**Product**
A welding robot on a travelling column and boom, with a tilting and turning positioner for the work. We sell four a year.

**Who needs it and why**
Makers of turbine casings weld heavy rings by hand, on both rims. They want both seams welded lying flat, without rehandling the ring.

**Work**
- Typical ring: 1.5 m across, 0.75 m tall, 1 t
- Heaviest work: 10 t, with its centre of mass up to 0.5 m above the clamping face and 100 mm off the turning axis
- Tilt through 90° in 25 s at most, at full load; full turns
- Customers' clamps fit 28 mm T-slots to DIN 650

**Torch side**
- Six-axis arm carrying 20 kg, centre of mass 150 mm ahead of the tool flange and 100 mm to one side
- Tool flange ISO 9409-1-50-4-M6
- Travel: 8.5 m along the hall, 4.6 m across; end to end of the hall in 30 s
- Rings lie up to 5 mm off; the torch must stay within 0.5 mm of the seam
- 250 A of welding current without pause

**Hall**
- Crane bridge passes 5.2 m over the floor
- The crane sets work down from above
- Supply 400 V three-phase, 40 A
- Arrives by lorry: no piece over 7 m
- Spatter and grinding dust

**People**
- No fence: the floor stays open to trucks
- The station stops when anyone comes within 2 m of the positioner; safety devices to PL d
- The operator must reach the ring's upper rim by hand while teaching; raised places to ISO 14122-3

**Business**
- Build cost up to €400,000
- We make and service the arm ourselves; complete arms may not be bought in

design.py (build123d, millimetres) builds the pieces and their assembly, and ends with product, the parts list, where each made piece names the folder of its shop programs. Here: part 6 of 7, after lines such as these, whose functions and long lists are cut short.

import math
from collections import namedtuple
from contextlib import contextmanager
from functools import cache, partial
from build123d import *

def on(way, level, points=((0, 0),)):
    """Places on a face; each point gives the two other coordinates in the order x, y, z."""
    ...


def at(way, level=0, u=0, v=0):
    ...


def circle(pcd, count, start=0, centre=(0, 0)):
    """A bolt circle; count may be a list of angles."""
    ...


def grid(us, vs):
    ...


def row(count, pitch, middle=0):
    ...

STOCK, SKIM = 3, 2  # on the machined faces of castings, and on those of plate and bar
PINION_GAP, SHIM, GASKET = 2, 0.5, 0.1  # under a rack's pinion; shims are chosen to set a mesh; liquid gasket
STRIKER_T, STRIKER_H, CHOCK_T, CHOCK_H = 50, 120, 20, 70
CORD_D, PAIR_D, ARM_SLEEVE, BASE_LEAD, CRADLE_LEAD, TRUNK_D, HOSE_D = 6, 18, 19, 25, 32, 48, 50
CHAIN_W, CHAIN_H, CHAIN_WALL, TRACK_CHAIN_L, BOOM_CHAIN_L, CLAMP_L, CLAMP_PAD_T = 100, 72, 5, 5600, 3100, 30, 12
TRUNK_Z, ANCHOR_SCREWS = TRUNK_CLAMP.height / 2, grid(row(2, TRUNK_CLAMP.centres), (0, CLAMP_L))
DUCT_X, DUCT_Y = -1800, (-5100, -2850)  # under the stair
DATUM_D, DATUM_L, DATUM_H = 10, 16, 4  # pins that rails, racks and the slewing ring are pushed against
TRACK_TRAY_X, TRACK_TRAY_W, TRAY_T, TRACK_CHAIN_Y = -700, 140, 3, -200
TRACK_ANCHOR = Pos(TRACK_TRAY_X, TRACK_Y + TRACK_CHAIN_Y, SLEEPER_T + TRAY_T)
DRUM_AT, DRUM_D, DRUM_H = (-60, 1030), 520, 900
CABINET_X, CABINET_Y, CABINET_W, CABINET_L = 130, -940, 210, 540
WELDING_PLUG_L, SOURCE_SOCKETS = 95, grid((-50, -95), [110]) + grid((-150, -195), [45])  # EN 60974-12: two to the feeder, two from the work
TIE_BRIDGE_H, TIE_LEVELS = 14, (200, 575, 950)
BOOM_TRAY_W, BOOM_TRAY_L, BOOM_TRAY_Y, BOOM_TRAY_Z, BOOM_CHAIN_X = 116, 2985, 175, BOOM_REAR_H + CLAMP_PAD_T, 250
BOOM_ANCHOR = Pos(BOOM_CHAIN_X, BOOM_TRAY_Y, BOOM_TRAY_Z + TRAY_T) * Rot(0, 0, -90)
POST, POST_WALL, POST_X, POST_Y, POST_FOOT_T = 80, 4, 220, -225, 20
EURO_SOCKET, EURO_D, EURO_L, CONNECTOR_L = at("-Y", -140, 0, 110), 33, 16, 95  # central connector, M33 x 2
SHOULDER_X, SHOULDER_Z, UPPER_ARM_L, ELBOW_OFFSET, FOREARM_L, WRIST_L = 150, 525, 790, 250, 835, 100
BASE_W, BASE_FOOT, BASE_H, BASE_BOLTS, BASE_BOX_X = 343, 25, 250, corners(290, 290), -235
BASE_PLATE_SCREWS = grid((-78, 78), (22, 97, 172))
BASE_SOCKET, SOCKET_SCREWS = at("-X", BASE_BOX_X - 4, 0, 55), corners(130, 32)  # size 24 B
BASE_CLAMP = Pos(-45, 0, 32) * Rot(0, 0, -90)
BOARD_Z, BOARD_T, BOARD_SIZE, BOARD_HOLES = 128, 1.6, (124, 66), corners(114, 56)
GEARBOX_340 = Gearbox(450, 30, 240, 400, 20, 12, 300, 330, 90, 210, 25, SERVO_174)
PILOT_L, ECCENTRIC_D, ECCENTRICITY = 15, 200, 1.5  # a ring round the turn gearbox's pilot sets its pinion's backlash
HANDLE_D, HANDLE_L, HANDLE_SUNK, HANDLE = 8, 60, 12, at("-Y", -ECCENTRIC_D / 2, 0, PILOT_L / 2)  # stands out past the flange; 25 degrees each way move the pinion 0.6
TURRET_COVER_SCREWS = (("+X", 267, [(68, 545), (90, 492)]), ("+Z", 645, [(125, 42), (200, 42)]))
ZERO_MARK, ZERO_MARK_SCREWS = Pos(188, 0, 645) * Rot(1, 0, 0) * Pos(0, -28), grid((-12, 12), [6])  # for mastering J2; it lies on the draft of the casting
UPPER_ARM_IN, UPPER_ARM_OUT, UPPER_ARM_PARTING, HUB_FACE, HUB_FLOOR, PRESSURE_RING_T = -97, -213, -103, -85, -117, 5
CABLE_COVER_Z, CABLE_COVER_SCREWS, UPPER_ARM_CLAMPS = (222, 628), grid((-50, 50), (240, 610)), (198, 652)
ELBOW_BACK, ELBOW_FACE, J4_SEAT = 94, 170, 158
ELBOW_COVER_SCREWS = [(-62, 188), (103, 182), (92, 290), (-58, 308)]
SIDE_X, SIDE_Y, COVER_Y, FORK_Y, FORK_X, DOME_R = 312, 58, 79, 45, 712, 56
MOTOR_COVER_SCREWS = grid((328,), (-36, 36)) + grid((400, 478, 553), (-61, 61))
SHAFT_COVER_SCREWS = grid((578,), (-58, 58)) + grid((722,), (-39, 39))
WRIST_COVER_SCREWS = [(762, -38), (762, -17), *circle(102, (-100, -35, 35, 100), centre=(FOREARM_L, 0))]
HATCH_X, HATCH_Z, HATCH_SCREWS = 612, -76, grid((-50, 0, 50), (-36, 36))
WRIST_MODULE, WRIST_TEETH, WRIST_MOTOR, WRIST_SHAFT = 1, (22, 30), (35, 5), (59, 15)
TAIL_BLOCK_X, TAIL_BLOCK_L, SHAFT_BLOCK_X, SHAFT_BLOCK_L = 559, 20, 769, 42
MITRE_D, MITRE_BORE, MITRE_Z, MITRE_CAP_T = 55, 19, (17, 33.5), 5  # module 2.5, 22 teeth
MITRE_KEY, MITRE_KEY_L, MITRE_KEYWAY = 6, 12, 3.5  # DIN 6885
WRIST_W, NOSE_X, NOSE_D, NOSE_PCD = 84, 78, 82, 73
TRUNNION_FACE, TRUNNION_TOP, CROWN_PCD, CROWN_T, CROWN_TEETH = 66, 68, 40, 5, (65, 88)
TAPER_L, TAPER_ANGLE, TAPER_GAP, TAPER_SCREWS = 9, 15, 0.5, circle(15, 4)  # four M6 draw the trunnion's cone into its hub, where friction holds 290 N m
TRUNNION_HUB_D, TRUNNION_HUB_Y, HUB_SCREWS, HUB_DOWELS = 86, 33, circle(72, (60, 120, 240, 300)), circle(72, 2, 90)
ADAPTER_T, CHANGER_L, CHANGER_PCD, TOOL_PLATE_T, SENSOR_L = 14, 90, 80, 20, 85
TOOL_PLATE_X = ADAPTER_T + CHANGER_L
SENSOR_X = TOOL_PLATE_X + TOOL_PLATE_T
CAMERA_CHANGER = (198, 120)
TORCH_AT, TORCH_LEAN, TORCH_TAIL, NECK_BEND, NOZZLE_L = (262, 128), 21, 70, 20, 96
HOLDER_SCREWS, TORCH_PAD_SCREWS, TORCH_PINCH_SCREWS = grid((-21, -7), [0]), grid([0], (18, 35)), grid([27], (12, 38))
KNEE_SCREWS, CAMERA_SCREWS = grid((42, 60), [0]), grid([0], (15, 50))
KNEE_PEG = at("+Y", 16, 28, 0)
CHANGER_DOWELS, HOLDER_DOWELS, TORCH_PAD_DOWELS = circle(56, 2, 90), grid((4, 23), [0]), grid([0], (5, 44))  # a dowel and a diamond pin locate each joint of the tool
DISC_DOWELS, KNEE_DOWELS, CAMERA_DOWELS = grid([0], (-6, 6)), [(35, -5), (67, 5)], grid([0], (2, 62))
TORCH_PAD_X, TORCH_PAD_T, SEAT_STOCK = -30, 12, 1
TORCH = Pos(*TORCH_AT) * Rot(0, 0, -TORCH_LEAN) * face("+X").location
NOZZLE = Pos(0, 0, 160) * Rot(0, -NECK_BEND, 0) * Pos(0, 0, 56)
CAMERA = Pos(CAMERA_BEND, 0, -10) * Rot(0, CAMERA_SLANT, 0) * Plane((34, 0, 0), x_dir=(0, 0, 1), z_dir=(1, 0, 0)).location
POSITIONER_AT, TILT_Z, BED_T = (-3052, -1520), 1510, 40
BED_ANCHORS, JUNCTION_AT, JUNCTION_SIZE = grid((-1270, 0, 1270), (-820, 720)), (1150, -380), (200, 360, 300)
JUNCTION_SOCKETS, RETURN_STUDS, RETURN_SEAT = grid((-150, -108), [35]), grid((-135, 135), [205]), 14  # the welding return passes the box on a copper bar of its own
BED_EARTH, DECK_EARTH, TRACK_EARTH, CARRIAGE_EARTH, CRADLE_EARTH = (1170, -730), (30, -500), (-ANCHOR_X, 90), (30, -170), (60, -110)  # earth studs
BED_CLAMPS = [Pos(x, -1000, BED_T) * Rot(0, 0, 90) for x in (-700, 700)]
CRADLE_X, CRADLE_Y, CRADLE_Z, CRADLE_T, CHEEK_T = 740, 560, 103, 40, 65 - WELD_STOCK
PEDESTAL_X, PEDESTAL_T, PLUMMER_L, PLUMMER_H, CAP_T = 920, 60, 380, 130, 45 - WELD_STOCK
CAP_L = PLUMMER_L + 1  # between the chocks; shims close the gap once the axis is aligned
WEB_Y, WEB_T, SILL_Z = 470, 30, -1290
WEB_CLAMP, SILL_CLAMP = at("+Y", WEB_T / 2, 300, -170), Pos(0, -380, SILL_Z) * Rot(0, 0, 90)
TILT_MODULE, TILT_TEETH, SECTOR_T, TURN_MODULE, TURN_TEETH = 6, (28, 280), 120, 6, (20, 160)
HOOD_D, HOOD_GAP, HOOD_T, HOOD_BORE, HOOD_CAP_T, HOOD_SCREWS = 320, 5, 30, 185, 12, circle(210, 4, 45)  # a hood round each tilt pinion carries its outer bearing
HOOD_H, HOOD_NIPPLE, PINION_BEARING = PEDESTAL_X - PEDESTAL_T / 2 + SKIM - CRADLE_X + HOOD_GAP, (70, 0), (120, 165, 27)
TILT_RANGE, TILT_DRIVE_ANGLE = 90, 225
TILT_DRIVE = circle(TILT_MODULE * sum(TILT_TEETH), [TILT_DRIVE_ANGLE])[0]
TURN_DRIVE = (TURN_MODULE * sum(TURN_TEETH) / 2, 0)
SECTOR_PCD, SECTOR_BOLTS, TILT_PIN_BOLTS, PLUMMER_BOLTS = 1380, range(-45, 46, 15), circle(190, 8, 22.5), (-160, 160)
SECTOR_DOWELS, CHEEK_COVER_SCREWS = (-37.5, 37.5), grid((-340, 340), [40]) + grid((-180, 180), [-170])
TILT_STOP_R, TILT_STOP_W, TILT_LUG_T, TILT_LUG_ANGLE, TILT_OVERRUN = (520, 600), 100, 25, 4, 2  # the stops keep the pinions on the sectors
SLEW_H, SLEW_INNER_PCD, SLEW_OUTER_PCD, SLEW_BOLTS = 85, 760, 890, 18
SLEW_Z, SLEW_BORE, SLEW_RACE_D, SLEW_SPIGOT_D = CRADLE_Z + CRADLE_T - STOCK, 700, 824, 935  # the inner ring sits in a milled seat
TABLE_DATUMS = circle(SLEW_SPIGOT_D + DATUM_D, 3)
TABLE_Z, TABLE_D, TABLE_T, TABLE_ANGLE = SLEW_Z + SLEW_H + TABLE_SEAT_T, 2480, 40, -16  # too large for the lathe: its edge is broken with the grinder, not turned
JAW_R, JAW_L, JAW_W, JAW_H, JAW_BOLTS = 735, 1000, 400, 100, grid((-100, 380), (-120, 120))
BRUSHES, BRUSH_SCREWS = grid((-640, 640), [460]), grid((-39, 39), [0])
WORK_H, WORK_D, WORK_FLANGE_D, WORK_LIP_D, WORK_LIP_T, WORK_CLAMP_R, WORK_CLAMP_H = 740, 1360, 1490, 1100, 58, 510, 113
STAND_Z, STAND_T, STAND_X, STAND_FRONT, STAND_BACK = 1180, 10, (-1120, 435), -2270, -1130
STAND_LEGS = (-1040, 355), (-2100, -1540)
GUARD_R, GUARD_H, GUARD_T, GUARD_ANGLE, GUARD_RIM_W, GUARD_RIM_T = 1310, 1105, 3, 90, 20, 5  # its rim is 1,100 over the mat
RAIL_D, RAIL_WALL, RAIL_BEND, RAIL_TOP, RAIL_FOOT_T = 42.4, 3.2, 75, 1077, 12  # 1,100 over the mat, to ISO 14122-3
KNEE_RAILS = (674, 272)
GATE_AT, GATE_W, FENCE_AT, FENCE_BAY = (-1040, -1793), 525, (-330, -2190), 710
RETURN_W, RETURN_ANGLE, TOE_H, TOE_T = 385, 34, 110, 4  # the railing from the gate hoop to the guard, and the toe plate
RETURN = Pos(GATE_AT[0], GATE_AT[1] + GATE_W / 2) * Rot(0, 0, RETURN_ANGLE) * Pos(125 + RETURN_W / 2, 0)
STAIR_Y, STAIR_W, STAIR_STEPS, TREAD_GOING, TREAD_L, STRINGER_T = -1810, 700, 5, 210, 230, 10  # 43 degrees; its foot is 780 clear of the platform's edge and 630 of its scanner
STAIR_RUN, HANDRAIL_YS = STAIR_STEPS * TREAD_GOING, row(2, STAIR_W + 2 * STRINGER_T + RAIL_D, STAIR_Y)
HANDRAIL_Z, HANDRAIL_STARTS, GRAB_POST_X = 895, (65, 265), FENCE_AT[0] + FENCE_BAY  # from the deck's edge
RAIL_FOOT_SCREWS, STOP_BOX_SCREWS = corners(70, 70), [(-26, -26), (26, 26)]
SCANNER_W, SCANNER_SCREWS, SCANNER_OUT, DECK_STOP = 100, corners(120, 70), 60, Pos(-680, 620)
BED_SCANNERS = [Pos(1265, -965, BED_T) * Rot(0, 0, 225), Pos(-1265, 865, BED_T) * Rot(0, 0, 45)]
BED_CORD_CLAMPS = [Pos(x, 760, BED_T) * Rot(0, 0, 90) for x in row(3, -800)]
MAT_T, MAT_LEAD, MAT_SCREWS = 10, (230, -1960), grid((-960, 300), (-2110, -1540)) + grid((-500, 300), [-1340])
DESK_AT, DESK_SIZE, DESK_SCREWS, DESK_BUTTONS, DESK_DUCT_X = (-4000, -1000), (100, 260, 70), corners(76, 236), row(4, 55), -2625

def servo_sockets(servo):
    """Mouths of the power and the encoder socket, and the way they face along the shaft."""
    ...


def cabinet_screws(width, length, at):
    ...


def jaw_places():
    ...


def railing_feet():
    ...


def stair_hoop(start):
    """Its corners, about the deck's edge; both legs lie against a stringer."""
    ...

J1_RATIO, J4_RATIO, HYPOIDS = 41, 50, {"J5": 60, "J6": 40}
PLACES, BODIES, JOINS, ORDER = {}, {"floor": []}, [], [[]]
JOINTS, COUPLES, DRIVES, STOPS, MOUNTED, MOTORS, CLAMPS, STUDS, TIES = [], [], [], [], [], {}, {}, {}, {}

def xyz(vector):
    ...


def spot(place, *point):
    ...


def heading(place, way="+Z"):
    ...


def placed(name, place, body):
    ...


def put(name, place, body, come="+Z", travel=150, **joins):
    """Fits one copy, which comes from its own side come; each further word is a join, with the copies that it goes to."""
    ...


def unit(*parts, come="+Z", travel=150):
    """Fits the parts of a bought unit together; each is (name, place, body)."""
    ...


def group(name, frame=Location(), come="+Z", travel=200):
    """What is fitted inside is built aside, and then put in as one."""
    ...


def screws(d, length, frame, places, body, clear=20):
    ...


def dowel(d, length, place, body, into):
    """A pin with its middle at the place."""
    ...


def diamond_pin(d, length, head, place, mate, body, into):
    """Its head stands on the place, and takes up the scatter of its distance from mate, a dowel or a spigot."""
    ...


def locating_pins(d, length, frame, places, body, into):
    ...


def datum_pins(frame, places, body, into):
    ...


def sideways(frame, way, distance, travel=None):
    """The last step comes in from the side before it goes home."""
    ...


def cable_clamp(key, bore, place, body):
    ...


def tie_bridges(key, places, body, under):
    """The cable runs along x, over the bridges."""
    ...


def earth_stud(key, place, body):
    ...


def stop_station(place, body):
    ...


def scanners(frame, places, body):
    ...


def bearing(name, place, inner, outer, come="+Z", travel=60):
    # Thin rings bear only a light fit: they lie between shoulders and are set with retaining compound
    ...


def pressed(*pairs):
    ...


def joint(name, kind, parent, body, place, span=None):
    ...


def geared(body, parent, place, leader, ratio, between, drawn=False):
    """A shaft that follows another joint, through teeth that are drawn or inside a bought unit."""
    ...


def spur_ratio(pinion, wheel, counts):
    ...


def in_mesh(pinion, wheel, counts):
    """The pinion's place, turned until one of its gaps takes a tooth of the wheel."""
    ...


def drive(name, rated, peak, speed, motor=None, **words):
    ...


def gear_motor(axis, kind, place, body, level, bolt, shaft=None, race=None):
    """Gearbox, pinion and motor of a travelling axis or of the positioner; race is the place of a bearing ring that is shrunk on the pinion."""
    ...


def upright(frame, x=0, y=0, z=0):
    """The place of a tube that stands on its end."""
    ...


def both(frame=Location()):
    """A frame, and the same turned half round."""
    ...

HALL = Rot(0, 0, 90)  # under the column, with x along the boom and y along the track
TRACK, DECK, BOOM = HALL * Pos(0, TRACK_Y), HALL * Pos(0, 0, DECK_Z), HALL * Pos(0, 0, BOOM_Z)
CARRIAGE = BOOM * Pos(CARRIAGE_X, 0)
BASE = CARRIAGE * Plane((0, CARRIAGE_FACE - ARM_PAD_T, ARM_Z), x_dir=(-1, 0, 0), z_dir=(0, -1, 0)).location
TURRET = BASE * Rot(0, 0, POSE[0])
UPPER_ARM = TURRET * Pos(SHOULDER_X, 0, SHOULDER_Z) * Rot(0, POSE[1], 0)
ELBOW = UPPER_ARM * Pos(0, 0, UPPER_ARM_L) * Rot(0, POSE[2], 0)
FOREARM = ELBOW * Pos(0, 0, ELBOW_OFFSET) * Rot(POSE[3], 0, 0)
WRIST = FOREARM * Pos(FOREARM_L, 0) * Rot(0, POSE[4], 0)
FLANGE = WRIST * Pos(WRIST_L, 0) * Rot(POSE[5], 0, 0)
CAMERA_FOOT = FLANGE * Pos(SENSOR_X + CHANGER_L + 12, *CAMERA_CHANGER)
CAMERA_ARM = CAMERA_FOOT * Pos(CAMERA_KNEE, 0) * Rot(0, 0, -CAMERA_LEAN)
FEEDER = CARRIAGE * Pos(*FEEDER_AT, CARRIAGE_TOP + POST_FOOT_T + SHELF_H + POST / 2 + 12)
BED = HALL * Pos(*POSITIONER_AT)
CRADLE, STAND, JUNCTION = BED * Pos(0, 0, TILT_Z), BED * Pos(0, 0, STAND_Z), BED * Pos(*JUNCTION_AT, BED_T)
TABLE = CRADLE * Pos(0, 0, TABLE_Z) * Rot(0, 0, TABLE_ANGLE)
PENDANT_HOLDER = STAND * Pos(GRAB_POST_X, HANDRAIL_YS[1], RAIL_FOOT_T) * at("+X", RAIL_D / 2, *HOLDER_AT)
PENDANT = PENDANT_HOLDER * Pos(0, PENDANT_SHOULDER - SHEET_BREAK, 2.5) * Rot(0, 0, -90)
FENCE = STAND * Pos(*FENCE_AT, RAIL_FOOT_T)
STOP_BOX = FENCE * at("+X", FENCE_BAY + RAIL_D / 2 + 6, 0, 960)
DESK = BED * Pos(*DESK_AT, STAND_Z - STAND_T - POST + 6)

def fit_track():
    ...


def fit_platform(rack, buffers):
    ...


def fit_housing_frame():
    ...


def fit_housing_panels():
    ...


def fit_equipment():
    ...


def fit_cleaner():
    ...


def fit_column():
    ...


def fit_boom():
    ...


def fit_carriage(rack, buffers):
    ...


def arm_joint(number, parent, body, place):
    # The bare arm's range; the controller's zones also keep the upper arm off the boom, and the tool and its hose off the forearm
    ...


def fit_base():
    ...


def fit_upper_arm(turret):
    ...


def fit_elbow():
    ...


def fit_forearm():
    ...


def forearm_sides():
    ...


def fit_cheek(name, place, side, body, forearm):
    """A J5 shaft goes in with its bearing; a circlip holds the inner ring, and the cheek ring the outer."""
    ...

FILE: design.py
def fit_mitre(name, place, body, through=None):
    """Shim, key, gear and cap go on the shaft's end; through is the opening by which they reach it."""
    front, back = MITRE_Z
    for piece, x, z, travel in (("Mitre shim", 0, back, 30), ("Mitre key", MITRE_BORE / 2 - MITRE_KEYWAY + MITRE_KEY / 2, front + 0.25, 23), (name, 0, 0, 23), ("Mitre cap", 0, front - MITRE_CAP_T, 10)):
        put(piece, place * Pos(x, 0, z), body, "-Z", travel)
        if through:
            sideways(through, "+Z", 110)
    return f"{name}-1"


def fit_wrist(forearm, pinions):
    left, right, nose, spindle = WRIST * at("+Y"), WRIST * at("-Y"), WRIST * at("+X", NOSE_X), FLANGE * at("+X", -WRIST_L)
    with group("wrist", FOREARM, "+X"):
        housing = put("Wrist housing", WRIST, "wrist")
        for place in on("+Z", TRUNNION_HUB_Y - 0.5, HUB_DOWELS):
            diamond_pin(6, 12, 6, left * place, left, "wrist", housing)
        put("Trunnion hub", left, "wrist")
        screws(5, 12, left, on("+Z", WRIST_W / 2 - 5.5, HUB_SCREWS), "wrist")
        shaft_inner, shaft_outer = bearing("Cross shaft bearing", right * Pos(0, 0, WRIST_W / 2 - 8), "cross shaft", "wrist")
    fit_cheek("Trunnion", left, forearm_sides()[0], "wrist", forearm)
    screws(6, 45, left, on("+Z", TRUNNION_TOP, TAPER_SCREWS), "wrist")
    shaft = fit_cheek("Cross shaft", right, forearm_sides()[1], "cross shaft", forearm)
    driving = fit_mitre("Driving mitre", right, "cross shaft", nose)
    screws(6, 60, right, on("+Z", TRUNNION_TOP), "cross shaft")
    crowns = []
    for axis, side, body in zip(HYPOIDS, (left, right), ("wrist", "cross shaft")):
        put("Crown shim", side * Pos(0, 0, TRUNNION_FACE - SHIM), body)
        crowns.append(put(f"{axis} hypoid crown", side * Pos(0, 0, TRUNNION_FACE), body))
        screws(4, 10, side, on("+Z", TRUNNION_FACE + CROWN_T, circle(CROWN_PCD, 8, 22.5)), body)
    with group("spindle", nose):
        flange = put("Tool flange", spindle, "flange")
        with group("retainer", nose, "-Z"):
            put("Flange seal", nose * Pos(0, 0, 2), "wrist", press=put("Bearing retainer", nose, "wrist"))
        inner, outer = bearing("Flange bearing", nose * Pos(0, 0, -10), "flange", "wrist", "-Z", 80)
        put("Spindle spacer", spindle, "flange", "-Z")
        driven = fit_mitre("Driven mitre", spindle, "flange")
        screws(6, 70, spindle, on("+Z", WRIST_L - 20), "flange")
    screws(3, 12, nose, on("+Z", 6, circle(NOSE_PCD, 8, 22.5)), "wrist")
    pressed((shaft_inner, shaft), (shaft_outer, housing), (inner, flange), (outer, housing))
    arm_joint(5, "forearm", "wrist", left)
    arm_joint(6, "wrist", "flange", nose)
    geared("cross shaft", "wrist", right * Pos(0, 0, WRIST_W / 2), "J6", -1, (driving, driven))
    for (axis, ratio), side, leader, *pair in zip(HYPOIDS.items(), forearm_sides(), ("J5", "cross shaft"), pinions, crowns):
        geared(f"{axis} shaft", "forearm", side * at("+X", SHAFT_BLOCK_X, *WRIST_SHAFT), leader, ratio, pair)
    drive("J5", 58, 120, 360)
    drive("J6", 30, 50, 550, **{"with": "J5"})


def fit_covers():
    # Covers, hatch, motor brackets, bearing blocks and the joint faces of the grease rooms are bedded on liquid gasket, which isn't drawn
    with group("connector plate", BASE, "-X", 260):
        put("Cable bracket", BASE, "carriage", "+X", weld=put("Connector plate", BASE, "carriage"))
        cable_clamp("base clamp", BASE_LEAD, BASE * BASE_CLAMP, "carriage")
        put("Base socket", BASE * BASE_SOCKET, "carriage")
        screws(4, 10, BASE * BASE_SOCKET, on("+Z", 5, SOCKET_SCREWS), "carriage")
        inside = BASE * at("+X", BASE_BOX_X, 0, BOARD_Z)
        unit(*[("Standoff", inside * Pos(*p), "carriage") for p in BOARD_HOLES])
        screws(3, 8, inside, on("-Z", -4, BOARD_HOLES), "carriage")
        put("Encoder board", inside * Pos(0, 0, 10), "carriage")
        screws(3, 6, inside, on("+Z", 10 + BOARD_T, BOARD_HOLES), "carriage")
    screws(5, 12, BASE, on("-X", BASE_BOX_X - 4, BASE_PLATE_SCREWS), "carriage")
    cover = UPPER_ARM * at("-Y", UPPER_ARM_OUT)
    put("Cable cover", cover, "upper arm")
    screws(5, 12, cover, on("+Z", 1.5, CABLE_COVER_SCREWS), "upper arm")
    put("Turret cover", TURRET, "turret", "+Y", 260)
    for way, level, spots in TURRET_COVER_SCREWS:
        screws(5, 12, TURRET, on(way, level + 0.6, spots), "turret")
    put("Zero mark", TURRET * ZERO_MARK, "turret", travel=30)
    screws(4, 10, TURRET * ZERO_MARK, on("+Z", 2, ZERO_MARK_SCREWS), "turret")
    put("Elbow cover", ELBOW, "elbow", "-X")
    screws(5, 16, ELBOW, on("-X", ELBOW_BACK - 8, ELBOW_COVER_SCREWS), "elbow")
    for side in forearm_sides():
        for name, spots in (("Motor cover", MOTOR_COVER_SCREWS), ("Shaft cover", SHAFT_COVER_SCREWS), ("Wrist cover", WRIST_COVER_SCREWS)):
            put(name, side, "forearm", "+Y", 40)
            screws(4, 20, side, on("+Y", SIDE_Y + 12, spots), "forearm")
    hatch = FOREARM * at("-Z", HATCH_Z, HATCH_X)
    put("Hatch", hatch, "forearm")
    screws(5, 16, hatch, on("+Z", 8, HATCH_SCREWS), "forearm")


def dowels(d, length, frame, points, into):
    locating_pins(d, length, frame, on("+Z", 0, points), "flange", into)


def fit_changer(place, under):
    dowels(6, 12, place, CHANGER_DOWELS, under)
    put("Tool changer", place, "flange")
    screws(6, 30, place, on("+Z", 20, circle(CHANGER_PCD, 4)), "flange")


def fit_tool():
    body, tool, torch = "flange", FLANGE * at("+X"), FLANGE * TORCH
    dowel(6, 12, tool * Pos(25, 0), body, "Tool flange-1")
    adapter = put("Tool adapter", tool, body)
    screws(6, 16, tool, on("+Z", ADAPTER_T - 7, circle(50, 4, 45)), body)
    fit_changer(tool * Pos(0, 0, ADAPTER_T), adapter)
    with group("tool plate", tool):
        plate = put("Tool plate", tool * Pos(0, 0, TOOL_PLATE_X), body)
        through = tool * Pos(*CHANGER_DOWELS[0], TOOL_PLATE_X + TOOL_PLATE_T / 2)
        dowel(6, 32, through, body, plate)
        for way, level in (("-Z", TOOL_PLATE_X), ("+Z", SENSOR_X)):  # back to back, so that neither can sink out of its mate
            diamond_pin(6, 15, 6, tool * at(way, level, *CHANGER_DOWELS[1]), through, body, plate)
    sensor, _ = unit(*[(name, tool * Pos(0, 0, SENSOR_X), body) for name in ("Shock sensor", "Sensor bellows")])
    screws(6, 40, tool, on("+Z", SENSOR_X + 8, circle(CHANGER_PCD, 4, 45)), body)
    dowels(4, 10, tool * Pos(0, 0, SENSOR_X + SENSOR_L), HOLDER_DOWELS, sensor)
    holder = put("Torch holder", FLANGE, body, "+X")
    screws(6, 25, tool, on("+Z", SENSOR_X + SENSOR_L + 14, HOLDER_SCREWS), body)
    dowels(4, 10, torch * at("+X", TORCH_PAD_X), TORCH_PAD_DOWELS, holder)
    clamp = put("Torch clamp", torch, body, "+X", 10)
    sideways(torch, "+Z", 150)
    screws(6, 20, torch, on("-X", TORCH_PAD_X - TORCH_PAD_T, TORCH_PAD_SCREWS), body)
    grip, *_ = unit(("Torch body", torch, body), ("Torch neck", torch, body), ("Neck nut", torch, body), ("Gas nozzle", torch * NOZZLE, body), ("Contact tip", torch * NOZZLE, body))
    screws(5, 20, torch, on("+Y", 10, TORCH_PINCH_SCREWS), body)
    JOINS.append([grip, clamp, "clamp"])
    fit_changer(tool * Pos(*CAMERA_CHANGER, SENSOR_X), plate)
    disc = CAMERA_FOOT * at("+X", -12)
    with group("camera foot", disc):
        foot = put("Camera disc", disc, body)
        dowels(6, 12, disc * at("-Z"), CHANGER_DOWELS, foot)
        dowels(4, 10, disc * Pos(0, 0, 12), DISC_DOWELS, foot)
        put("Camera knee", CAMERA_FOOT, body, "+X")
        screws(6, 16, disc, on("-Z", 6.5, circle(18, 2)), body)
    screws(6, 16, disc, on("+Z", 6, circle(CHANGER_PCD, 4, 45)), body)
    with group("camera", CAMERA_ARM, "-Z", 8):
        bar = put("Camera bar", CAMERA_ARM, body)
        dowels(4, 10, CAMERA_ARM * Pos(0, 0, -10), KNEE_DOWELS, bar)
        dowels(4, 10, CAMERA_ARM * CAMERA * at("+X"), CAMERA_DOWELS, bar)
        unit(*[(name, CAMERA_ARM * CAMERA, body) for name in ("Camera mount", "Seam camera", "Camera shield")],
             *[("Camera port", CAMERA_ARM * CAMERA * place, body) for place in on("-Y", -22, grid([72], (12, 108)))], come="+X")
        screws(6, 25, CAMERA_ARM * CAMERA, on("-X", -15, CAMERA_SCREWS), body)
    sideways(CAMERA_ARM, "+X", 80)
    screws(6, 30, CAMERA_ARM, on("+Z", 10, KNEE_SCREWS), body)
    put("Cable peg", CAMERA_ARM * KNEE_PEG, body, travel=20)


def fit_positioner():
    sides, ring_place = both(CRADLE), CRADLE * Pos(0, 0, SLEW_Z)
    bed = put("Positioner bed", BED, "floor")
    MOUNTED.append(bed)
    earth_stud("bed", BED * Pos(*BED_EARTH, BED_T), "floor")
    unit(("Junction box", JUNCTION, "floor"), *[("Box plug", JUNCTION * place, "floor") for place in on("+X", JUNCTION_SIZE[0] / 2, JUNCTION_SOCKETS)])
    screws(8, 20, BED, on("+Z", BED_T + 5, cabinet_screws(*JUNCTION_SIZE[:2], JUNCTION_AT)), "floor")
    scanners(BED, BED_SCANNERS, "floor")
    for key, place in zip(("bed left", "bed right"), BED_CLAMPS):
        cable_clamp(key, PAIR_D, BED * place, "floor")
    for number, place in enumerate(BED_CORD_CLAMPS, 1):
        cable_clamp(f"bed {number}", CORD_D, BED * place, "floor")
    names, hoods = ("right tilt", "left tilt"), []
    for side, sign in zip(sides, (1, -1)):
        pedestal = put("Pedestal", CRADLE * Pos(sign * PEDESTAL_X, 0), "floor", weld=bed)
        seat = side * Pos(PEDESTAL_X, 0, -PLUMMER_H - CAP_T) * Rot(0, 0, 90)
        cap = put("Pedestal cap", seat, "floor", weld=pedestal)
        for x in row(2, CAP_L + CHOCK_T):
            put("Chock", seat * Pos(x, 0), "floor", weld=cap)
        put("Tilt lug", CRADLE * at("+X", sign * (PEDESTAL_X - (PEDESTAL_T + TILT_LUG_T) / 2)) * Rot(0, 0, TILT_DRIVE_ANGLE), "floor", "+Y", weld=pedestal)
        inward = at("-X" if sign > 0 else "+X", sign * (PEDESTAL_X - PEDESTAL_T / 2 + SKIM), *TILT_DRIVE)
        hood = CRADLE * inward * Rot(0, 0, -sign * TILT_DRIVE_ANGLE - 90) * Pos(0, 0, HOOD_H)
        put("Hood end", hood, "floor", weld=put("Pinion hood", hood * Pos(0, 0, -HOOD_H), "floor", weld=pedestal))
        hoods.append(hood)
        for y in (-90, 90):
            put("Pedestal rib", side * Pos(PEDESTAL_X + PEDESTAL_T / 2, y, BED_T - TILT_Z), "floor", "+X", weld=[bed, pedestal])
    cable_clamp("sill", CRADLE_LEAD, CRADLE * Pos(PEDESTAL_X, 0) * SILL_CLAMP, "floor")
    sectors = []
    with group("cradle", travel=1000):
        plate = put("Cradle plate", CRADLE * Pos(0, 0, CRADLE_Z), "cradle")
        webs = [put("Cradle web", side * Pos(0, WEB_Y), "cradle", "-Z", weld=plate) for side in sides]
        for side in sides:
            wall = put("Cradle cheek", side * Pos(CRADLE_X, 0), "cradle", "+X", weld=[plate, *webs])
            cheek = side * at("+X", CRADLE_X) * Rot(0, 0, -90)
            for end in (-1, 1):
                put("Tilt stop", cheek * Rot(0, 0, end * (TILT_RANGE / 2 + TILT_OVERRUN + TILT_LUG_ANGLE)) * Pos(sum(TILT_STOP_R) / 2, end * TILT_STOP_W / 2), "cradle", weld=wall)
            put("Cheek cover", side * Pos(CRADLE_X, 0), "cradle", "+X")
            screws(8, 16, side, on("+X", CRADLE_X + 2, CHEEK_COVER_SCREWS), "cradle")
            pin = put("Tilt pin", cheek, "cradle")
            screws(20, 65, cheek, on("+Z", 30, TILT_PIN_BOLTS), "cradle")
            for place in on("+Z", 0, circle(SECTOR_PCD, SECTOR_DOWELS)):
                dowel(20, 60, cheek * place, "cradle", wall)
            sectors.append((put("Tilt sector", cheek, "cradle"), cheek))
            screws(20, 100, cheek, on("-Z", -CHEEK_T, circle(SECTOR_PCD, SECTOR_BOLTS)), "cradle")
            pressed((unit(("Plummer block", side * at("+X", PEDESTAL_X), "floor"), ("Plummer bearing", side * at("+X", PEDESTAL_X), "cradle"))[1], pin))
            put("Grease nipple", side * at("+X", PEDESTAL_X + 72), "floor", travel=20)
    cable_clamp("web", CRADLE_LEAD, CRADLE * Pos(0, WEB_Y) * WEB_CLAMP, "cradle")
    earth_stud("cradle", CRADLE * at("+Y", WEB_Y + WEB_T / 2, *CRADLE_EARTH), "cradle")
    axis = CRADLE * at("+X")
    joint("tilt", "hinge", "floor", "cradle", axis, (-TILT_RANGE, 0))
    for name, way, sign, side, (sector, cheek), hood in zip(names, ("-X", "+X"), (1, -1), sides, sectors, hoods):
        screws(20, 80, side, on("+Z", 45 - PLUMMER_H, grid([PEDESTAL_X], PLUMMER_BOLTS)), "floor", 250)
        place = CRADLE * at(way, sign * (PEDESTAL_X + PEDESTAL_T / 2 - SKIM), *TILT_DRIVE) * Rot(0, 0, -90)
        pinion = gear_motor(name, "Tilt", place, "floor", GEARBOX_340.reach - SECTOR_T - SKIM, 70, in_mesh(place, cheek, TILT_TEETH), hood)
        with group(f"{name} cap", hood, travel=60):
            put("Pinion bearing outer", hood, "floor", "-Z", 40, press=put("Hood cap", hood * at("-Z", HOOD_T), "floor"))
            put("Grease nipple", hood * Pos(*HOOD_NIPPLE, HOOD_T + HOOD_CAP_T), "floor", travel=20)
        screws(8, 25, hood, on("+Z", HOOD_T + HOOD_CAP_T, HOOD_SCREWS), "floor")
        geared(f"{name} pinion", "floor", place, "tilt", spur_ratio(place, axis, TILT_TEETH), (pinion, sector), drawn=True)
    drive("tilt", 100000, 160000, 7, "right tilt")
    for place in on("+Z", STOCK, BRUSHES):
        put("Earth brush", ring_place * place, "cradle")
        screws(8, 25, ring_place * place, on("+Z", 10, BRUSH_SCREWS), "cradle")
    gear_place = ring_place * Rot(0, 0, TABLE_ANGLE)
    with group("table"):
        table = put("Table", TABLE, "table")
        pad = put("Table seat", TABLE, "table", "-Z", weld=table)
        for half in both(TABLE):
            put("Brush track", half, "table", "-Z", weld=table)
        put("Centre pin", TABLE * Pos(0, 0, TABLE_T), "table", press=table)
        datum_pins(TABLE, on("-Z", DATUM_H - DATUM_L, TABLE_DATUMS), "table", pad)
        _, gear = unit(("Slewing ring inner", ring_place, "cradle"), ("Slewing ring outer", gear_place, "table"), come="-Z")
        screws(16, 90, gear_place, on("-Z", 27, circle(SLEW_OUTER_PCD, SLEW_BOLTS, 10)), "table")
        for jaw in jaw_places():
            put("Clamping beam", TABLE * jaw, "table")
            screws(20, 70, TABLE * jaw, on("-Z", -TABLE_T, JAW_BOLTS), "table")
    screws(16, 70, ring_place, on("-Z", STOCK - CRADLE_T, circle(SLEW_INNER_PCD, SLEW_BOLTS, 10)), "cradle")
    joint("turn", "hinge", "cradle", "table", ring_place, (-360, 360))
    eccentric = CRADLE * Pos(TURN_DRIVE[0], ECCENTRICITY, CRADLE_Z + SKIM)
    with group("eccentric", eccentric, "-Z"):
        dowel(HANDLE_D, HANDLE_L, eccentric * HANDLE * Pos(0, 0, HANDLE_L / 2 - HANDLE_SUNK), "cradle", put("Eccentric ring", eccentric, "cradle"))
    place = CRADLE * Pos(*TURN_DRIVE, CRADLE_Z + SKIM) * Rot(0, 0, 90)
    pinion = gear_motor("turn", "Turn", place, "cradle", CRADLE_T - SKIM - STOCK + 10, 50, in_mesh(place, gear_place, TURN_TEETH))
    geared("turn pinion", "cradle", place, "turn", spur_ratio(place, gear_place, TURN_TEETH), (pinion, gear), drawn=True)
    drive("turn", 12000, 24000, 8)


def fit_work():
    # The clamps hold this ring of 1 t and carry its welding current; parts up to the rated 10 t bring fixtures of their own
    top = TABLE * Pos(0, 0, TABLE_T + JAW_H)
    way = [spot(HALL, *move) for move in ((0, 0, 10), (-300, 200, 0), (0, 0, 60), (-2000, 0, 0))]  # over the centre pin, under the torch
    ORDER[-1].append({"put": [placed("Workpiece", top, "table")], "path": way})
    for jaw in jaw_places():
        place = TABLE * jaw * Pos(WORK_CLAMP_R - JAW_R, 0, JAW_H)
        put("Tee nut", place, "table", "-X", 320)
        put("Work clamp", place, "table", travel=800)
        screws(20, 150, place, on("+Z", WORK_CLAMP_H), "table", 700)
    unit(("Teach pendant", PENDANT, "pendant"), ("Pendant button", PENDANT * Pos(-150, -62, 60), "pendant"), come="-X", travel=200)
    joint("pendant", "slide", "floor", "pendant", Pos(PENDANT.position), (0, 300))  # it hangs in its holder, and the operator on the stand lifts it out
    JOINTS[-1]["loose"] = True

def fit_stand():
    body, beams = "floor", []
    for y in STAND_LEGS[1]:
        feet = [put("Stand foot", BED * Pos(x, y), body) for x in STAND_LEGS[0]]
        legs = [put("Stand leg", upright(BED, x, y, 12), body, "+X", weld=foot) for x, foot in zip(STAND_LEGS[0], feet)]
        beams.append(put("Stand beam", STAND * Pos(0, y, -STAND_T - POST / 2), body, weld=legs))
        MOUNTED.extend(feet)
    tie_bridges("leg", [BED * at("-X", STAND_LEGS[0][1] - POST / 2, STAND_LEGS[1][0], z) * Rot(0, 0, -90) for z in TIE_LEVELS], body, "Stand leg-2")
    stair = BED * Pos(STAND_X[1], STAIR_Y)
    stringers = [put("Stringer", stair * Pos(0, y), body) for y in row(2, STAIR_W + STRINGER_T)]
    for k in range(1, STAIR_STEPS + 1):
        put("Tread", stair * Pos(k * TREAD_GOING, 0, STAND_Z * (1 - k / (STAIR_STEPS + 1))), body, "+X", 300, weld=stringers)
    deck = put("Stand deck", STAND, body, "-Y", 1500, weld=beams + stringers)
    guard = STAND * Rot(0, 0, 270 - GUARD_ANGLE / 2)
    put("Guard rim", guard * Pos(0, 0, GUARD_H), body, weld=put("Guard", guard, body, weld=deck))
    put("Toe plate", STAND * Rot(-90, 0, 0), body, "-Y", weld=deck)
    feet = [STAND * Pos(*p) for p in railing_feet()]
    for name, frame, width, pair in (("Gate", Pos(*GATE_AT) * Rot(0, 0, 90), GATE_W, feet[:2]), ("Return", RETURN, RETURN_W, feet[2:4])):
        place = STAND * frame * Pos(0, 0, RAIL_FOOT_T)
        with group(name.lower()):
            hoop = put(f"{name} hoop", place, body)
            for z in KNEE_RAILS:
                put(f"{name} rail", place * Pos(-width / 2, 0, z), body, "-Z", z + 50, weld=hoop)
            for foot in pair:
                put("Railing foot", foot, body, "-Z", weld=hoop)
    with group("fence"):
        hoop = put("Fence hoop", FENCE, body)
        posts = [hoop, put("Fence post", upright(FENCE) * Rot(90, 0, 0), body, "-X", weld=hoop), hoop]
        for z, k in grid(KNEE_RAILS, range(2)):
            put("Fence rail", FENCE * Pos((k - 1) * FENCE_BAY, 0, z), body, "-Z", z + 50, weld=posts[k:k + 2])
        for foot, post in zip(feet[4:], posts):
            put("Railing foot", foot, body, "-Z", weld=post)
        put("Stop plate", STOP_BOX * Pos(0, 0, -6), body, weld=hoop)
    rails = []
    for name, y, start, stringer in zip(("Outer stair rail", "Stair rail"), HANDRAIL_YS, HANDRAIL_STARTS, stringers):
        with group(name.lower()):
            rails.append(put(name, STAND * Pos(STAND_X[1], y), body, weld=stringer))
            for x, z in stair_hoop(start)[::3]:
                put("Post cap", STAND * at("-Z", z, STAND_X[1] + x, y), body, weld=rails[-1])
    root = feet[-1] * Pos(0, 0, RAIL_FOOT_T)
    with group("grab post", root, "-X", 100):
        post = put("Grab post", upright(root), body, "+X", weld=put("Railing foot", feet[-1], body))
        put("Post cap", root * Pos(0, 0, RAIL_TOP), body, weld=post)
        put("Pendant holder", PENDANT_HOLDER, body, weld=post)
        put("Stair knee rail", root * Pos(0, 0, KNEE_RAILS[1]), body, "+X", weld=[post, rails[1]])
    screws(8, 20, Location(), [foot * place for foot in feet for place in on("+Z", RAIL_FOOT_T, RAIL_FOOT_SCREWS)], body, TOE_H)
    stop_station(STOP_BOX, body)
    put("Safety mat", STAND, body, travel=RAIL_TOP + 200)
    unit(*[("Washer M5", STAND * place, body) for place in on("+Z", MAT_T - 6, MAT_SCREWS)], travel=20)
    screws(5, 12, STAND, on("+Z", MAT_T - 5, MAT_SCREWS), body)


def fit_desk():
    body, root, duct = "floor", BED * Pos(*DESK_AT), BED * Pos(DESK_DUCT_X, DESK_AT[1], CLAMP_PAD_T) * Rot(0, 0, 90)
    foot = put("Stand foot", root, body)
    post = put("Stand leg", upright(root, z=12), body, "+X", weld=foot)
    put("Desk plate", DESK, body, weld=post)
    tie_bridges("desk", [root * at("+X", POST / 2, 0, z) * Rot(0, 0, 90) for z in TIE_LEVELS], body, post)
    unit(("Control desk", DESK, body), ("Desk button", DESK * Pos(0, DESK_BUTTONS[3], DESK_SIZE[2]), body))
    screws(4, 12, DESK, on("+Z", 7, DESK_SCREWS), body)
    pads = [put("Clamp pad", duct * Pos(0, y), body) for y in row(2, DUCT_Y[1] - DUCT_Y[0] - 120)]
    put("Floor duct", duct, body, weld=pads)
    MOUNTED.extend([foot, *pads])


def fit_chains():
    for name, anchor, body in (("Track energy chain", HALL * TRACK_ANCHOR, "floor"), ("Boom energy chain", BOOM * BOOM_ANCHOR, "platform")):
        ORDER[-1].append({"put": [placed(name, anchor, body)], "in_place": "threaded"})
        screws(6, 16, anchor, on("+Z", 3, ANCHOR_SCREWS[1::2]), body)


def fit_station():
    # Weldments are welded, machined and painted in the shop before they come to the site; the order shows them where they go
    fit_positioner()
    fit_stand()
    fit_platform(*fit_track())
    fit_desk()
    fit_column()
    fit_housing_frame()
    fit_cleaner()
    fit_equipment()
    fit_carriage(*fit_boom())
    fit_upper_arm(fit_base())
    fit_elbow()
    fit_wrist(*fit_forearm())
    fit_covers()
    fit_tool()
    fit_chains()
    fit_housing_panels()
    fit_work()


# ---------------------------------------------------------------- wiring
# Supply rails
#   400 V 3 ph, 40 A    from the hall through the junction box's main switch and fuses and the floor chain to the controller, and by 25 A fuses on to the welding source
#   200 V 3 ph, 40 A    the controller's transformer, through two safety contactors to the eleven servo amplifiers
#   24 V, 15 A          the controller's brake supply: eleven brakes, 8.8 A
#   24 V, 10 A          its control supply: stop circuit, six scanners, mat, desk, input module, pendant, encoder board, collision switch, 4.3 A
#   24 V, 10 A          its auxiliary supply: housing fans, cleaner, camera, 4.5 A
#   5 V, 2 A            the converter on the encoder board, for the arm's encoders; its cell of 3.6 V keeps their counts. The amplifiers feed the other encoders
#   welding, 275 A      source, boom chain, feeder, torch, work, work clamps, table, earth brushes, junction box, floor chain, source; each 70 mm2 cable has plugs or lugs of its own
# Shielding gas comes from the hall through the floor chain to the source; with the cooler's flow and return it goes on through the boom chain to feeder and torch
# Loads, each motor with its amplifier, brake output and encoder input
#   J1, J2 (9 A, 25 A peak), J3 (3.5 A, 11 A), J4 to J6 (2 A, 6 A)   Boom harness, base socket, Arm harness
#   carriage (9 A, 25 A)                                             Boom harness
#   track (15 A, 45 A)                                               Track drive harness
#   two tilts and the turn (15 A, 45 A each)                         Floor harness, junction box, Tilt and Cradle harnesses
#   feeder (42 V, 4 A), seam camera, collision switch                Boom harness, feeder, Torch harness
#   welding source: arc on and off, set points, arc established      Fieldbus harness
#   four stop buttons, six scanners and the mat, two channels each   Stop, Pendant, Left tilt and scanner harnesses, junction box, stop circuit cable of the Floor harness
#     They open the contactors and the source's stop input, which ends arc, wire and gas. After a trip only the pendant moves the station, until it is reset at the desk
#   pendant's screen and keys; the desk's reset, start and key       Pendant and Left tilt harnesses, junction box, Ethernet cable of the Floor harness
#   housing fans (24 V, 1 A each)                                    Fan harness

# By motor frame: power plug, encoder plug, section of the phases, diameter of their cable, amps
MOTOR_WIRING = {60: ("Mini-Fit 2x3", "Micro-Fit 2x3", 0.5, 6.5, 2), 90: ("M17", "M12 8", 0.75, 8, 3.5), 130: ("M17", "M12 8", 2.5, 11, 9), 174: ("M23", "M12 8", 4, 13, 15)}
POWER_CONTACTS = {"amps": 70, "mm2": 16}  # of the heavy-duty plugs that carry the mains
ENCODER_CORES = (("+5V", "red", 0.2), ("GND", "blue", 0.2), ("VBAT", "white", 0.01), ("{}_A", "green", 0.02), ("{}_B", "yellow", 0.02), ("SCREEN", "black", 0))
ARM_AXES = [f"J{number}" for number in range(1, 7)]
LINK_CORES = [("+24V", "red", 0.3), ("GND", "blue", 0.3), ENCODER_CORES[5], *[(net.format(axis), *rest) for axis in ARM_AXES for net, *rest in ENCODER_CORES[3:5]]]


def plug(copy, by, place, **words):
    return {"on": copy, "by": by, "at": spot(place), "out": xyz(heading(place)), "row": xyz(heading(place, "+X")), **words}


def gripped(*keys):
    return {key: {"by": CLAMPS[key][0], "at": spot(CLAMPS[key][1]), "along": xyz(heading(CLAMPS[key][1], "+Y"))} for key in keys}


def breakout(frame, point, way):
    return {"at": spot(frame, *point), "along": xyz(heading(frame, way))}


def led(frame, *points):
    return [spot(frame, *point) for point in points]


def motor_plugs(*axes):
    ends = {}
    for axis in axes:
        (stator, _), size, place = MOTORS[axis]
        mouths, way = servo_sockets(size)
        for kind, by, (x, y, z) in zip(("power", "encoder"), MOTOR_WIRING[size.frame], mouths):
            ends[f"{axis} {kind}"] = plug(stator, by, place * at("+Z" if way > 0 else "-Z", z, x, y), keyed="by the length of its lead")
    return ends


def power_cores(amps):
    return ("{}_U", "brown", amps), ("{}_V", "black", amps), ("{}_W", "grey", amps), ("PE", "green-yellow", 0), ("{}_BRAKE", "red", 0.8), ("0V", "white", 0.8)


def motor_wiring(axis):
    return MOTOR_WIRING[MOTORS[axis][1].frame][2:]


def motor_cables(axis, source):
    section, d, amps = motor_wiring(axis)

    def cores(table, offset):
        return [[net.format(axis), str(offset + pin), str(pin), colour, load] for pin, (net, colour, load) in enumerate(table, 1)]

    return [{"kind": f"6x{section} torsion robot cable 600 V", "d": d, "from": source, "to": f"{axis} power", "cores": cores(power_cores(amps), 0)},
            {"kind": "6x0.25 screened torsion robot cable", "d": 4.8, "from": source, "to": f"{axis} encoder", "cores": cores(ENCODER_CORES, 6)}]


def arm_wires(axis, first_pin):
    """Loose, finely stranded wires, which bear the twist in the bores of J1 and J4."""
    section, _, amps = motor_wiring(axis)
    power = [[net.format(axis), f"base.{first_pin + pin}", f"{axis} power.{pin}", f"{section if pin <= 4 else 0.5} mm2 flex 600 V {colour}", load] for pin, (net, colour, load) in enumerate(power_cores(amps), 1)]
    return power + [[net, f"{axis}.{pin}", f"{axis} encoder.{pin}", f"AWG22 flex {colour}", load] for pin, (net, colour, load) in enumerate(ENCODER_CORES[:3], 1)]


def data_pair(axis):
    """A twisted pair with its screen's drain wire."""
    return {"kind": "3x0.14 screened PTFE torsion robot cable", "d": 2.6, "from": axis, "to": f"{axis} encoder",
            "cores": [[net.format(axis), str(pin), str(pin), colour, load] for pin, (net, colour, load) in enumerate(ENCODER_CORES[3:], 4)]}


def motor_leads(axes, start, end):
    return [ready(f"6x{section} flex motor cable 600 V", d, start, end, amps) for section, d, amps in map(motor_wiring, axes)]


def ready(kind, d, start, end, amps=0):
    return {"kind": kind, "d": d, "from": start, "to": end, "amps": amps}


def sleeved(*via, cover="sleeve", **words):
    return {"via": list(via), "cover": cover, **words}


def arm_harness():
    return {
        "name": "Arm", "after": "Neck grommet-1",
        "ends": {"base": plug("Base socket-1", "heavy-duty", BASE * BASE_SOCKET * at("-Z", -14), fitted_in_place=True), "link": {"board": "Encoder board-1", "ref": "J7"},
                 **{axis: {"board": "Encoder board-1", "ref": axis, "keyed": "by its number"} for axis in ARM_AXES}, **motor_plugs(*ARM_AXES)},
        "holds": {**gripped("base clamp", "turret", "arm foot", "arm head", "elbow", "neck"), "root": breakout(BASE, (-85, 0, 50), "+X"), "hub": breakout(TURRET, (0, 0, 335), "+Z"),
                  "J3 fork": breakout(ELBOW, (110, 50, 105), "-X"), "J4 fork": breakout(ELBOW, (-20, -24, 140), "+Z")},
        "runs": [["base", 81, "root"], ["link", 150, "root"], *[[axis, 172, "root"] for axis in ARM_AXES],
                 ["root", 40, "base clamp"], sleeved("base clamp", 640, *led(BASE, (65, 15, 52), (85, 90, 70), (0, 120, 95), (-75, 70, 125), (-45, 5, 175), (0, 0, 245)), "hub"),
                 ["hub", 120, "J1 power"], ["hub", 135, "J1 encoder"],
                 sleeved("hub", 270, *led(TURRET, (25, 25, 395), (70, 37, 410), (140, 30, 435)), "J2 power"),
                 sleeved("hub", 250, *led(TURRET, (25, 20, 405), (70, 37, 425), (120, 50, 440)), "J2 encoder"),
                 ["hub", 165, *led(TURRET, (0, -15, 385), (3, -55, 395)), "turret"],
                 sleeved("turret", 550, *led(TURRET, (60, -195, 355), (125, -240, 410)), *led(UPPER_ARM, (0, -240, 20)), "arm foot", cover="grey sleeve"),
                 sleeved("arm foot", 457, "arm head", cover="grey sleeve"),
                 sleeved("arm head", 580, *led(UPPER_ARM, (10, -260, 750), (70, -310, 780), (150, -240, 790)), *led(ELBOW, (188, -120, 72)), "elbow", cover="grey sleeve"),
                 ["elbow", 155, *led(ELBOW, (175, 25, 82)), "J3 fork"],
                 ["J3 fork", 170, *led(ELBOW, (25, 18, 85)), "J3 power"], ["J3 fork", 135, *led(ELBOW, (45, 35, 75)), "J3 encoder"],
                 ["J3 fork", 165, *led(ELBOW, (30, 12, 118)), "J4 fork"],
                 ["J4 fork", 87, "J4 power"], ["J4 fork", 82, "J4 encoder"],
                 ["J4 fork", 430, *led(ELBOW, (-5, -22, 220), (80, 0, 250)), *led(FOREARM, (200, 0, 0)), "neck"],
                 *[["neck", 158, *led(side, (365, y, 30)), f"{axis} {kind}"] for axis, side in zip(HYPOIDS, forearm_sides()) for kind, y in (("power", 10), ("encoder", 22))]],
        "cables": [data_pair(axis) for axis in ARM_AXES],
        "wires": [wire for k, axis in enumerate(ARM_AXES) for wire in arm_wires(axis, 6 * k)]
        + [[net, f"link.{pin}", f"base.{36 + pin}", "AWG24 " + colour, amps] for pin, (net, colour, amps) in enumerate(LINK_CORES, 1)]}


def tied(key):
    return {name: {"tie": copy, **breakout(place, (0, 0, TIE_BRIDGE_H + 3.2), "+X")} for name, (copy, place) in TIES.items() if name.startswith(key)}


def held_along(key):
    pitch = TIE_LEVELS[1] - TIE_LEVELS[0]
    return [f"{key} 1", pitch, f"{key} 2", pitch, f"{key} 3"]


def earth_lug(key, way):
    """A ring terminal on that stud; its wire leaves along one of the hall's axes."""
    stud, place = STUDS[key]
    return {"on": stud, "by": "ring M8", "at": spot(place), "out": xyz(heading(HALL, way)), "row": xyz(heading(place))}


def earth_wire(start):
    return [["PE", start, "stud.1", "10 mm2 flex green-yellow"]]


def cabinet_plug(copy, by, x, z, **words):
    return plug(copy, by, DECK * at("+Y", CABINET_Y + CABINET_L / 2, x, z), keyed="coding pins", **words)


def welding_plugs(key, name, *numbers):
    """Each cable is screwed into a plug of size 70 to 95."""
    return {f"{key} {k}": plug(f"{name}-{number}", "screw", PLACES[name][number - 1] * Pos(0, 0, WELDING_PLUG_L), amps=400, mm2=95) for k, number in enumerate(numbers, 1)}


def connector_tail(by, *place):
    return plug("Torch connector-1", by, FEEDER * EURO_SOCKET * at(*place))


def scanner_plug(number, x=0):
    return plug(f"Safety scanner-{number}", "M12 8", PLACES["Safety scanner"][number - 1] * at("-Y", -SCANNER_W / 2, x, 25), keyed="male and female")


def welding_pair(start, end):
    return [ready("flex welding cable 70 mm2", 15, f"{start} {k}", f"{end} {k}", 138) for k in (1, 2)]


def water_pair(start, end):
    return [ready("PU hose 8x5", 8, start, end) for _ in ("flow", "return")]


def boom_harness():
    return {
        "name": "Boom", "after": "Boom energy chain-1",
        "ends": {"controller": cabinet_plug("Controller-1", "heavy-duty", 60, 110), "source": cabinet_plug("Welding source-1", "M23", -50, 170),
                 "valve": cabinet_plug("Welding source-1", "fitting", -50, 225), "cooler": cabinet_plug("Welding source-1", "fitting", -105, 185),
                 **welding_plugs("plus", "Source plug", 1, 2), **welding_plugs("feed", "Feeder plug", 1, 2), "water": plug("Wire feeder-1", "fitting", FEEDER * at("+Y", 140, 25, 50)),
                 "drum": plug("Wire drum-1", "fitting", DECK * Pos(*DRUM_AT, DRUM_H)), "arm": plug("Base socket-1", "heavy-duty", BASE * BASE_SOCKET * Pos(0, 0, 24)),
                 "feeder": plug("Wire feeder-1", "heavy-duty", FEEDER * at("+Y", 140, 25, 100)), "wire": plug("Wire feeder-1", "fitting", FEEDER * at("+Y", 185, -40, 100)),
                 "gas": connector_tail("fitting", "-Y", -25, 0, 68), "stud": earth_lug("carriage", "+Y"), **motor_plugs("carriage")},
        "holds": {**gripped("riser", "saddle", "boom", "carriage", "lead"), "foot": breakout(DECK, (0, -410, 105), "+Y"), "window": breakout(BOOM, (0, 343, -140), "+Z"),
                  "rise": breakout(CARRIAGE, (120, BOOM_TRAY_Y, 720), "+Z"), "top": breakout(CARRIAGE, (120, 70, 825), "-Y")},
        "runs": [sleeved("controller", 220, "foot"), ["source", 225, "foot"], ["valve", 310, "foot"], ["cooler", 310, "foot"], ["plus 1", 178, "foot"], ["plus 2", 205, "foot"], sleeved("foot", 58, "riser"),
                 sleeved("riser", 2880, *led(DECK, (0, -40, 250), (0, 0, 1000), (0, 0, 1850), (0, 195, 2160)), "window"),
                 ["drum", 1910, "window"], ["window", 128, "saddle"],
                 sleeved("saddle", 835, *led(BOOM, (-20, 335, 150), (-70, 300, 330), (-40, 230, 420), (70, 180, 400), (170, 175, 350)), "boom"),
                 {"via": ["boom", BOOM_CHAIN_L + CLAMP_L, *led(BOOM, (915, BOOM_TRAY_Y, 480)), "carriage"], "chain": True},
                 sleeved("carriage", 194, "rise"), sleeved("rise", 155, "top"), sleeved("top", 505, *led(CARRIAGE, (125, -40, 730), (90, -140, 550)), "lead"),
                 ["top", 455, *led(CARRIAGE, (105, -20, 740), (70, -50, 580), (35, -90, 512)), "stud"],
                 sleeved("rise", 740, *led(CARRIAGE, (90, 165, 820), (-20, 130, 930), (-65, -40, 995)), "wire", cover="blue sleeve"),
                 sleeved("lead", 620, *led(CARRIAGE, (170, -360, 505), (320, -390, 470), (420, -375, 370)), "arm"),
                 sleeved("lead", 830, *led(CARRIAGE, (175, -440, 535), (170, -590, 610), (10, -630, 780)), "gas", cover="blue sleeve"),
                 sleeved("top", 405, *led(CARRIAGE, (100, -30, 850), (35, -120, 985)), "feeder"), ["top", 410, "water"], ["top", 385, "feed 1"], ["top", 370, "feed 2"],
                 ["top", 490, *led(CARRIAGE, (110, -35, 740), (85, -60, 620), (15, -60, 585)), "carriage power"],
                 ["top", 460, *led(CARRIAGE, (100, -35, 750), (70, -70, 645), (0, -70, 615)), "carriage encoder"]],
        "wires": earth_wire("controller.13"),
        "cables": [*motor_leads(ARM_AXES, "controller", "arm"), ready("screened robot encoder cable", 10, "controller", "arm", 0.3), *motor_cables("carriage", "controller"),
                   *welding_pair("plus", "feed"), ready("screened flex control cable", 8, "source", "feeder", 4), ready("PU hose 6x4", 6, "valve", "gas"), *water_pair("cooler", "water"),
                   ready("screened flex sensor cable", 7, "controller", "feeder", 1), ready("PTFE-lined wire conduit, hose 12x5", 12, "drum", "wire")]}


def torch_harness():
    """Current, wire liner, gas, water and the tool's signals in one jacket, which slides through the guide on the elbow."""
    guide = CLAMPS["hose"][1]
    way = [*led(CARRIAGE, (10, -830, 930), (15, -905, 675), (15, -1020, 200), (-190, -1470, -220), (-295, -1670, -210), (-340, -1845, -125)), *led(guide, (0, 40, 0), (0, 0, 0), (0, -40, 0)),
           *led(CARRIAGE, (-920, -1830, 150), (-1070, -1880, 125), (-1175, -1895, 70), (-1240, -1945, -30))]
    return single("Torch", connector_tail("lead", "+Z", CONNECTOR_L), plug("Torch body-1", "lead", FLANGE * TORCH * at("-Z", -TORCH_TAIL)),
                  "MIG/MAG torsion robot cable", 36, 275, 3490, *way)


def single(name, start, end, cable, d, amps, *run, holds=None, after="Boom energy chain-1", **words):
    """One ready-made cable between two units."""
    return {"name": name, "after": after, "ends": {"a": start, "b": end}, "holds": holds or {}, "runs": [{"via": ["a", *run, "b"], **words}], "cables": [ready(cable, d, "a", "b", amps)]}


def junction_plug(by, way, u, z, **words):
    half = JUNCTION_SIZE["XY".index(way[1])] / 2
    return plug("Junction box-1", by, JUNCTION * at(way, half if way[0] == "+" else -half, u, z), keyed="coding pins", **words)


def track_harness():
    return {
        "name": "Track drive", "after": "Boom energy chain-1",
        "ends": {"controller": cabinet_plug("Controller-1", "heavy-duty", 160, 110), **motor_plugs("track")},
        "holds": {**gripped("exit"), "fork": breakout(DECK, (260, 430, 150), "+Z")},
        "runs": [["controller", 290, "exit", 890, *led(DECK, (170, -150, 15), (220, 300, 15)), "fork"], ["fork", 255, "track power"], ["fork", 290, "track encoder"]],
        "cables": motor_cables("track", "controller")}


def floor_harness():
    """Power, signals and the welding return have separate plugs; at the box they lie under the scanners' plane."""
    return {
        "name": "Floor", "after": "Boom energy chain-1",
        "ends": {"controller": cabinet_plug("Controller-1", "heavy-duty", 110, 45, **POWER_CONTACTS), "signals": cabinet_plug("Controller-1", "heavy-duty", 110, 185),
                 "box": junction_plug("heavy-duty", "+X", -45, 35, **POWER_CONTACTS), "box signals": junction_plug("heavy-duty", "+X", 42, 35),
                 **welding_plugs("minus", "Source plug", 3, 4), **welding_plugs("return", "Box plug", 1, 2), "valve": cabinet_plug("Welding source-1", "fitting", -105, 45),
                 "gas": {"by": "open", "at": spot(HALL, DUCT_X - 400, DUCT_Y[1] + 200, 6), "out": xyz(heading(HALL, "+X"))}},
        "holds": {**gripped("platform", "track", "floor", "duct"), "deck": breakout(DECK, (-240, -345, 25), "-X"), "mouth": breakout(HALL, (DUCT_X, DUCT_Y[1], 42), "+Y"),
                  "fork": breakout(BED, (1530, -720, 35), "+Y")},
        "runs": [sleeved("controller", 500, *led(DECK, (60, -450, 25), (-60, -405, 25)), "deck"), sleeved("signals", 565, *led(DECK, (110, -520, 130), (60, -440, 62), (-60, -400, 58)), "deck"),
                 ["minus 1", 260, "deck"], ["minus 2", 245, "deck"], ["valve", 375, "deck"],
                 sleeved("deck", 775, *led(DECK, (-420, -370, 70), (-590, -380, 140), (-695, -345, 60), (-700, -305, -45)), "platform"),
                 {"via": ["platform", TRACK_CHAIN_L + CLAMP_L, spot(HALL, TRACK_TRAY_X, 400, 280), "track"], "chain": True},
                 sleeved("track", 1160, *led(HALL * TRACK_ANCHOR, (0, -200, 60), (0, -450, 105), (-70, -720, 105), (-220, -940, 40)), "floor"), sleeved("floor", 900, spot(HALL, DUCT_X + 100, DUCT_Y[0] - 200, 38), "duct"),
                 {"via": ["duct", DUCT_Y[1] - DUCT_Y[0] - 35, "mouth"], "in": "Floor duct-1"}, sleeved("mouth", 720, *led(BED, (1330, -1150, 40), (1480, -980, 40)), "fork"), ["mouth", 475, "gas"],
                 sleeved("fork", 445, spot(BED, 1480, -490, 65), "box"), sleeved("fork", 555, spot(BED, 1510, -420, 65), "box signals"), ["fork", 290, "return 1"], ["fork", 340, "return 2"]],
        "cables": [ready("flex mains cable 600 V", 21, "box", "controller", 40), ready("PU hose 10x7", 10, "gas", "valve"), *welding_pair("minus", "return"),
                   *motor_leads(("right tilt", "left tilt", "turn"), "controller", "box"), ready("screened robot encoder cable, supply cores of 1.5 mm2", 10, "signals", "box signals", 0.6),
                   ready("screened flex stop circuit cable, supply cores of 1.5 mm2", 9, "signals", "box signals", 2.7), ready("screened flex Cat6 Ethernet cable", 6, "signals", "box signals")]}


def positioner_harnesses():
    y, z = TILT_DRIVE
    left = {"name": "Left tilt", "ends": {"box": junction_plug("heavy-duty", "-Y", -50, 200), **motor_plugs("left tilt"),
                                          "desk socket": junction_plug("M12 12", "-Y", -60, 130), "desk": plug("Control desk-1", "M12 12", DESK * at("+X", DESK_SIZE[0] / 2, 0, 35))},
            "holds": {**gripped("bed left", "bed right"), **tied("desk"), "fork": breakout(CRADLE, (-1330, y + 130, z - 220), "+Z")},
            "runs": [["box", 780, *led(BED, (1080, -880, 70), (950, -1000, 55)), "bed right", 1403, "bed left", 1270, *led(BED, (-950, -950, 60), (-1280, -620, 200)), "fork"],
                     ["fork", 285, "left tilt power"], ["fork", 265, "left tilt encoder"], ["desk socket", 725, *led(BED, (1050, -850, 46), (930, -975, 46)), "bed right"],
                     {"via": ["bed left", 0, *led(BED, (-1400, -1000, 48), (-1550, -1000, 19), (-3880, -1000, 19)), *held_along("desk"), 0, "desk"], "dressed": True}],
            "cables": [*motor_cables("left tilt", "box"), ready("control cable", 6, "desk socket", "desk", 0.2)]}
    right = {"name": "Right tilt", "ends": {"box": junction_plug("heavy-duty", "-Y", 50, 250), **motor_plugs("right tilt")},
             "holds": {"fork": breakout(CRADLE, (1330, y + 130, z - 220), "+Z")},
             "runs": [["box", 495, *led(BED, (1260, -690, 420)), "fork"], ["fork", 255, "right tilt power"], ["fork", 295, "right tilt encoder"]],
             "cables": motor_cables("right tilt", "box")}
    brushes = {f"brush {k}": plug(f"Earth brush-{k}", "lead", CRADLE * at("+Y", v + 26, u, CRADLE_Z + CRADLE_T + 35)) for k, (u, v) in enumerate(BRUSHES, 1)}
    lugs = {f"lug {k}": {"on": "Junction box-1", "by": "ring M12", "at": spot(JUNCTION * place, 0, 0, RETURN_SEAT), "out": xyz(heading(BED, way)), "row": xyz(heading(BED, "-X")), "amps": 250, "mm2": 70}
            for k, (place, way) in enumerate(zip(on("-X", -JUNCTION_SIZE[0] / 2, RETURN_STUDS), ("+Y", "-Y")), 1)}
    cradle = {"name": "Cradle", "ends": {"box": junction_plug("heavy-duty", "-X", 0, 200), "stud": earth_lug("cradle", "+Z"), **motor_plugs("turn"), **brushes, **lugs},
              "holds": {**gripped("sill", "web"), "motor": breakout(CRADLE, (340, 200, -40), "-Y")},
              "runs": [["box", 71, "sill"], ["lug 1", 190, "sill"], ["lug 2", 190, "sill"], sleeved("sill", 1945, *led(BED, (600, -380, 330), (350, 100, 650), (300, 480, 1100)), "web"),
                       ["web", 1275, *led(CRADLE, (150, 560, 30), (-520, 590, 50), (-630, 610, 130)), "brush 1"], ["web", 660, *led(CRADLE, (400, 570, 30), (620, 610, 110)), "brush 2"],
                       ["web", 485, *led(CRADLE, (310, 505, -30), (340, 400, 5)), "motor"], ["motor", 345, "turn power"], ["motor", 340, "turn encoder"],
                       ["web", 390, *led(CRADLE, (250, 500, -50), (130, 497, -20)), "stud"]],
              "wires": earth_wire("box.13"),
              "cables": [*motor_cables("turn", "box"), *welding_pair("lug", "brush")]}
    return [left, right, cradle]


def earth_bond(key, start, way, *run, **words):
    return {"name": f"{key.capitalize()} earth", "after": "Boom energy chain-1", "ends": {"bar": start, "stud": earth_lug(key, way)}, "runs": [{"via": ["bar", *run, "stud"], **words}], "wires": earth_wire("bar.1")}
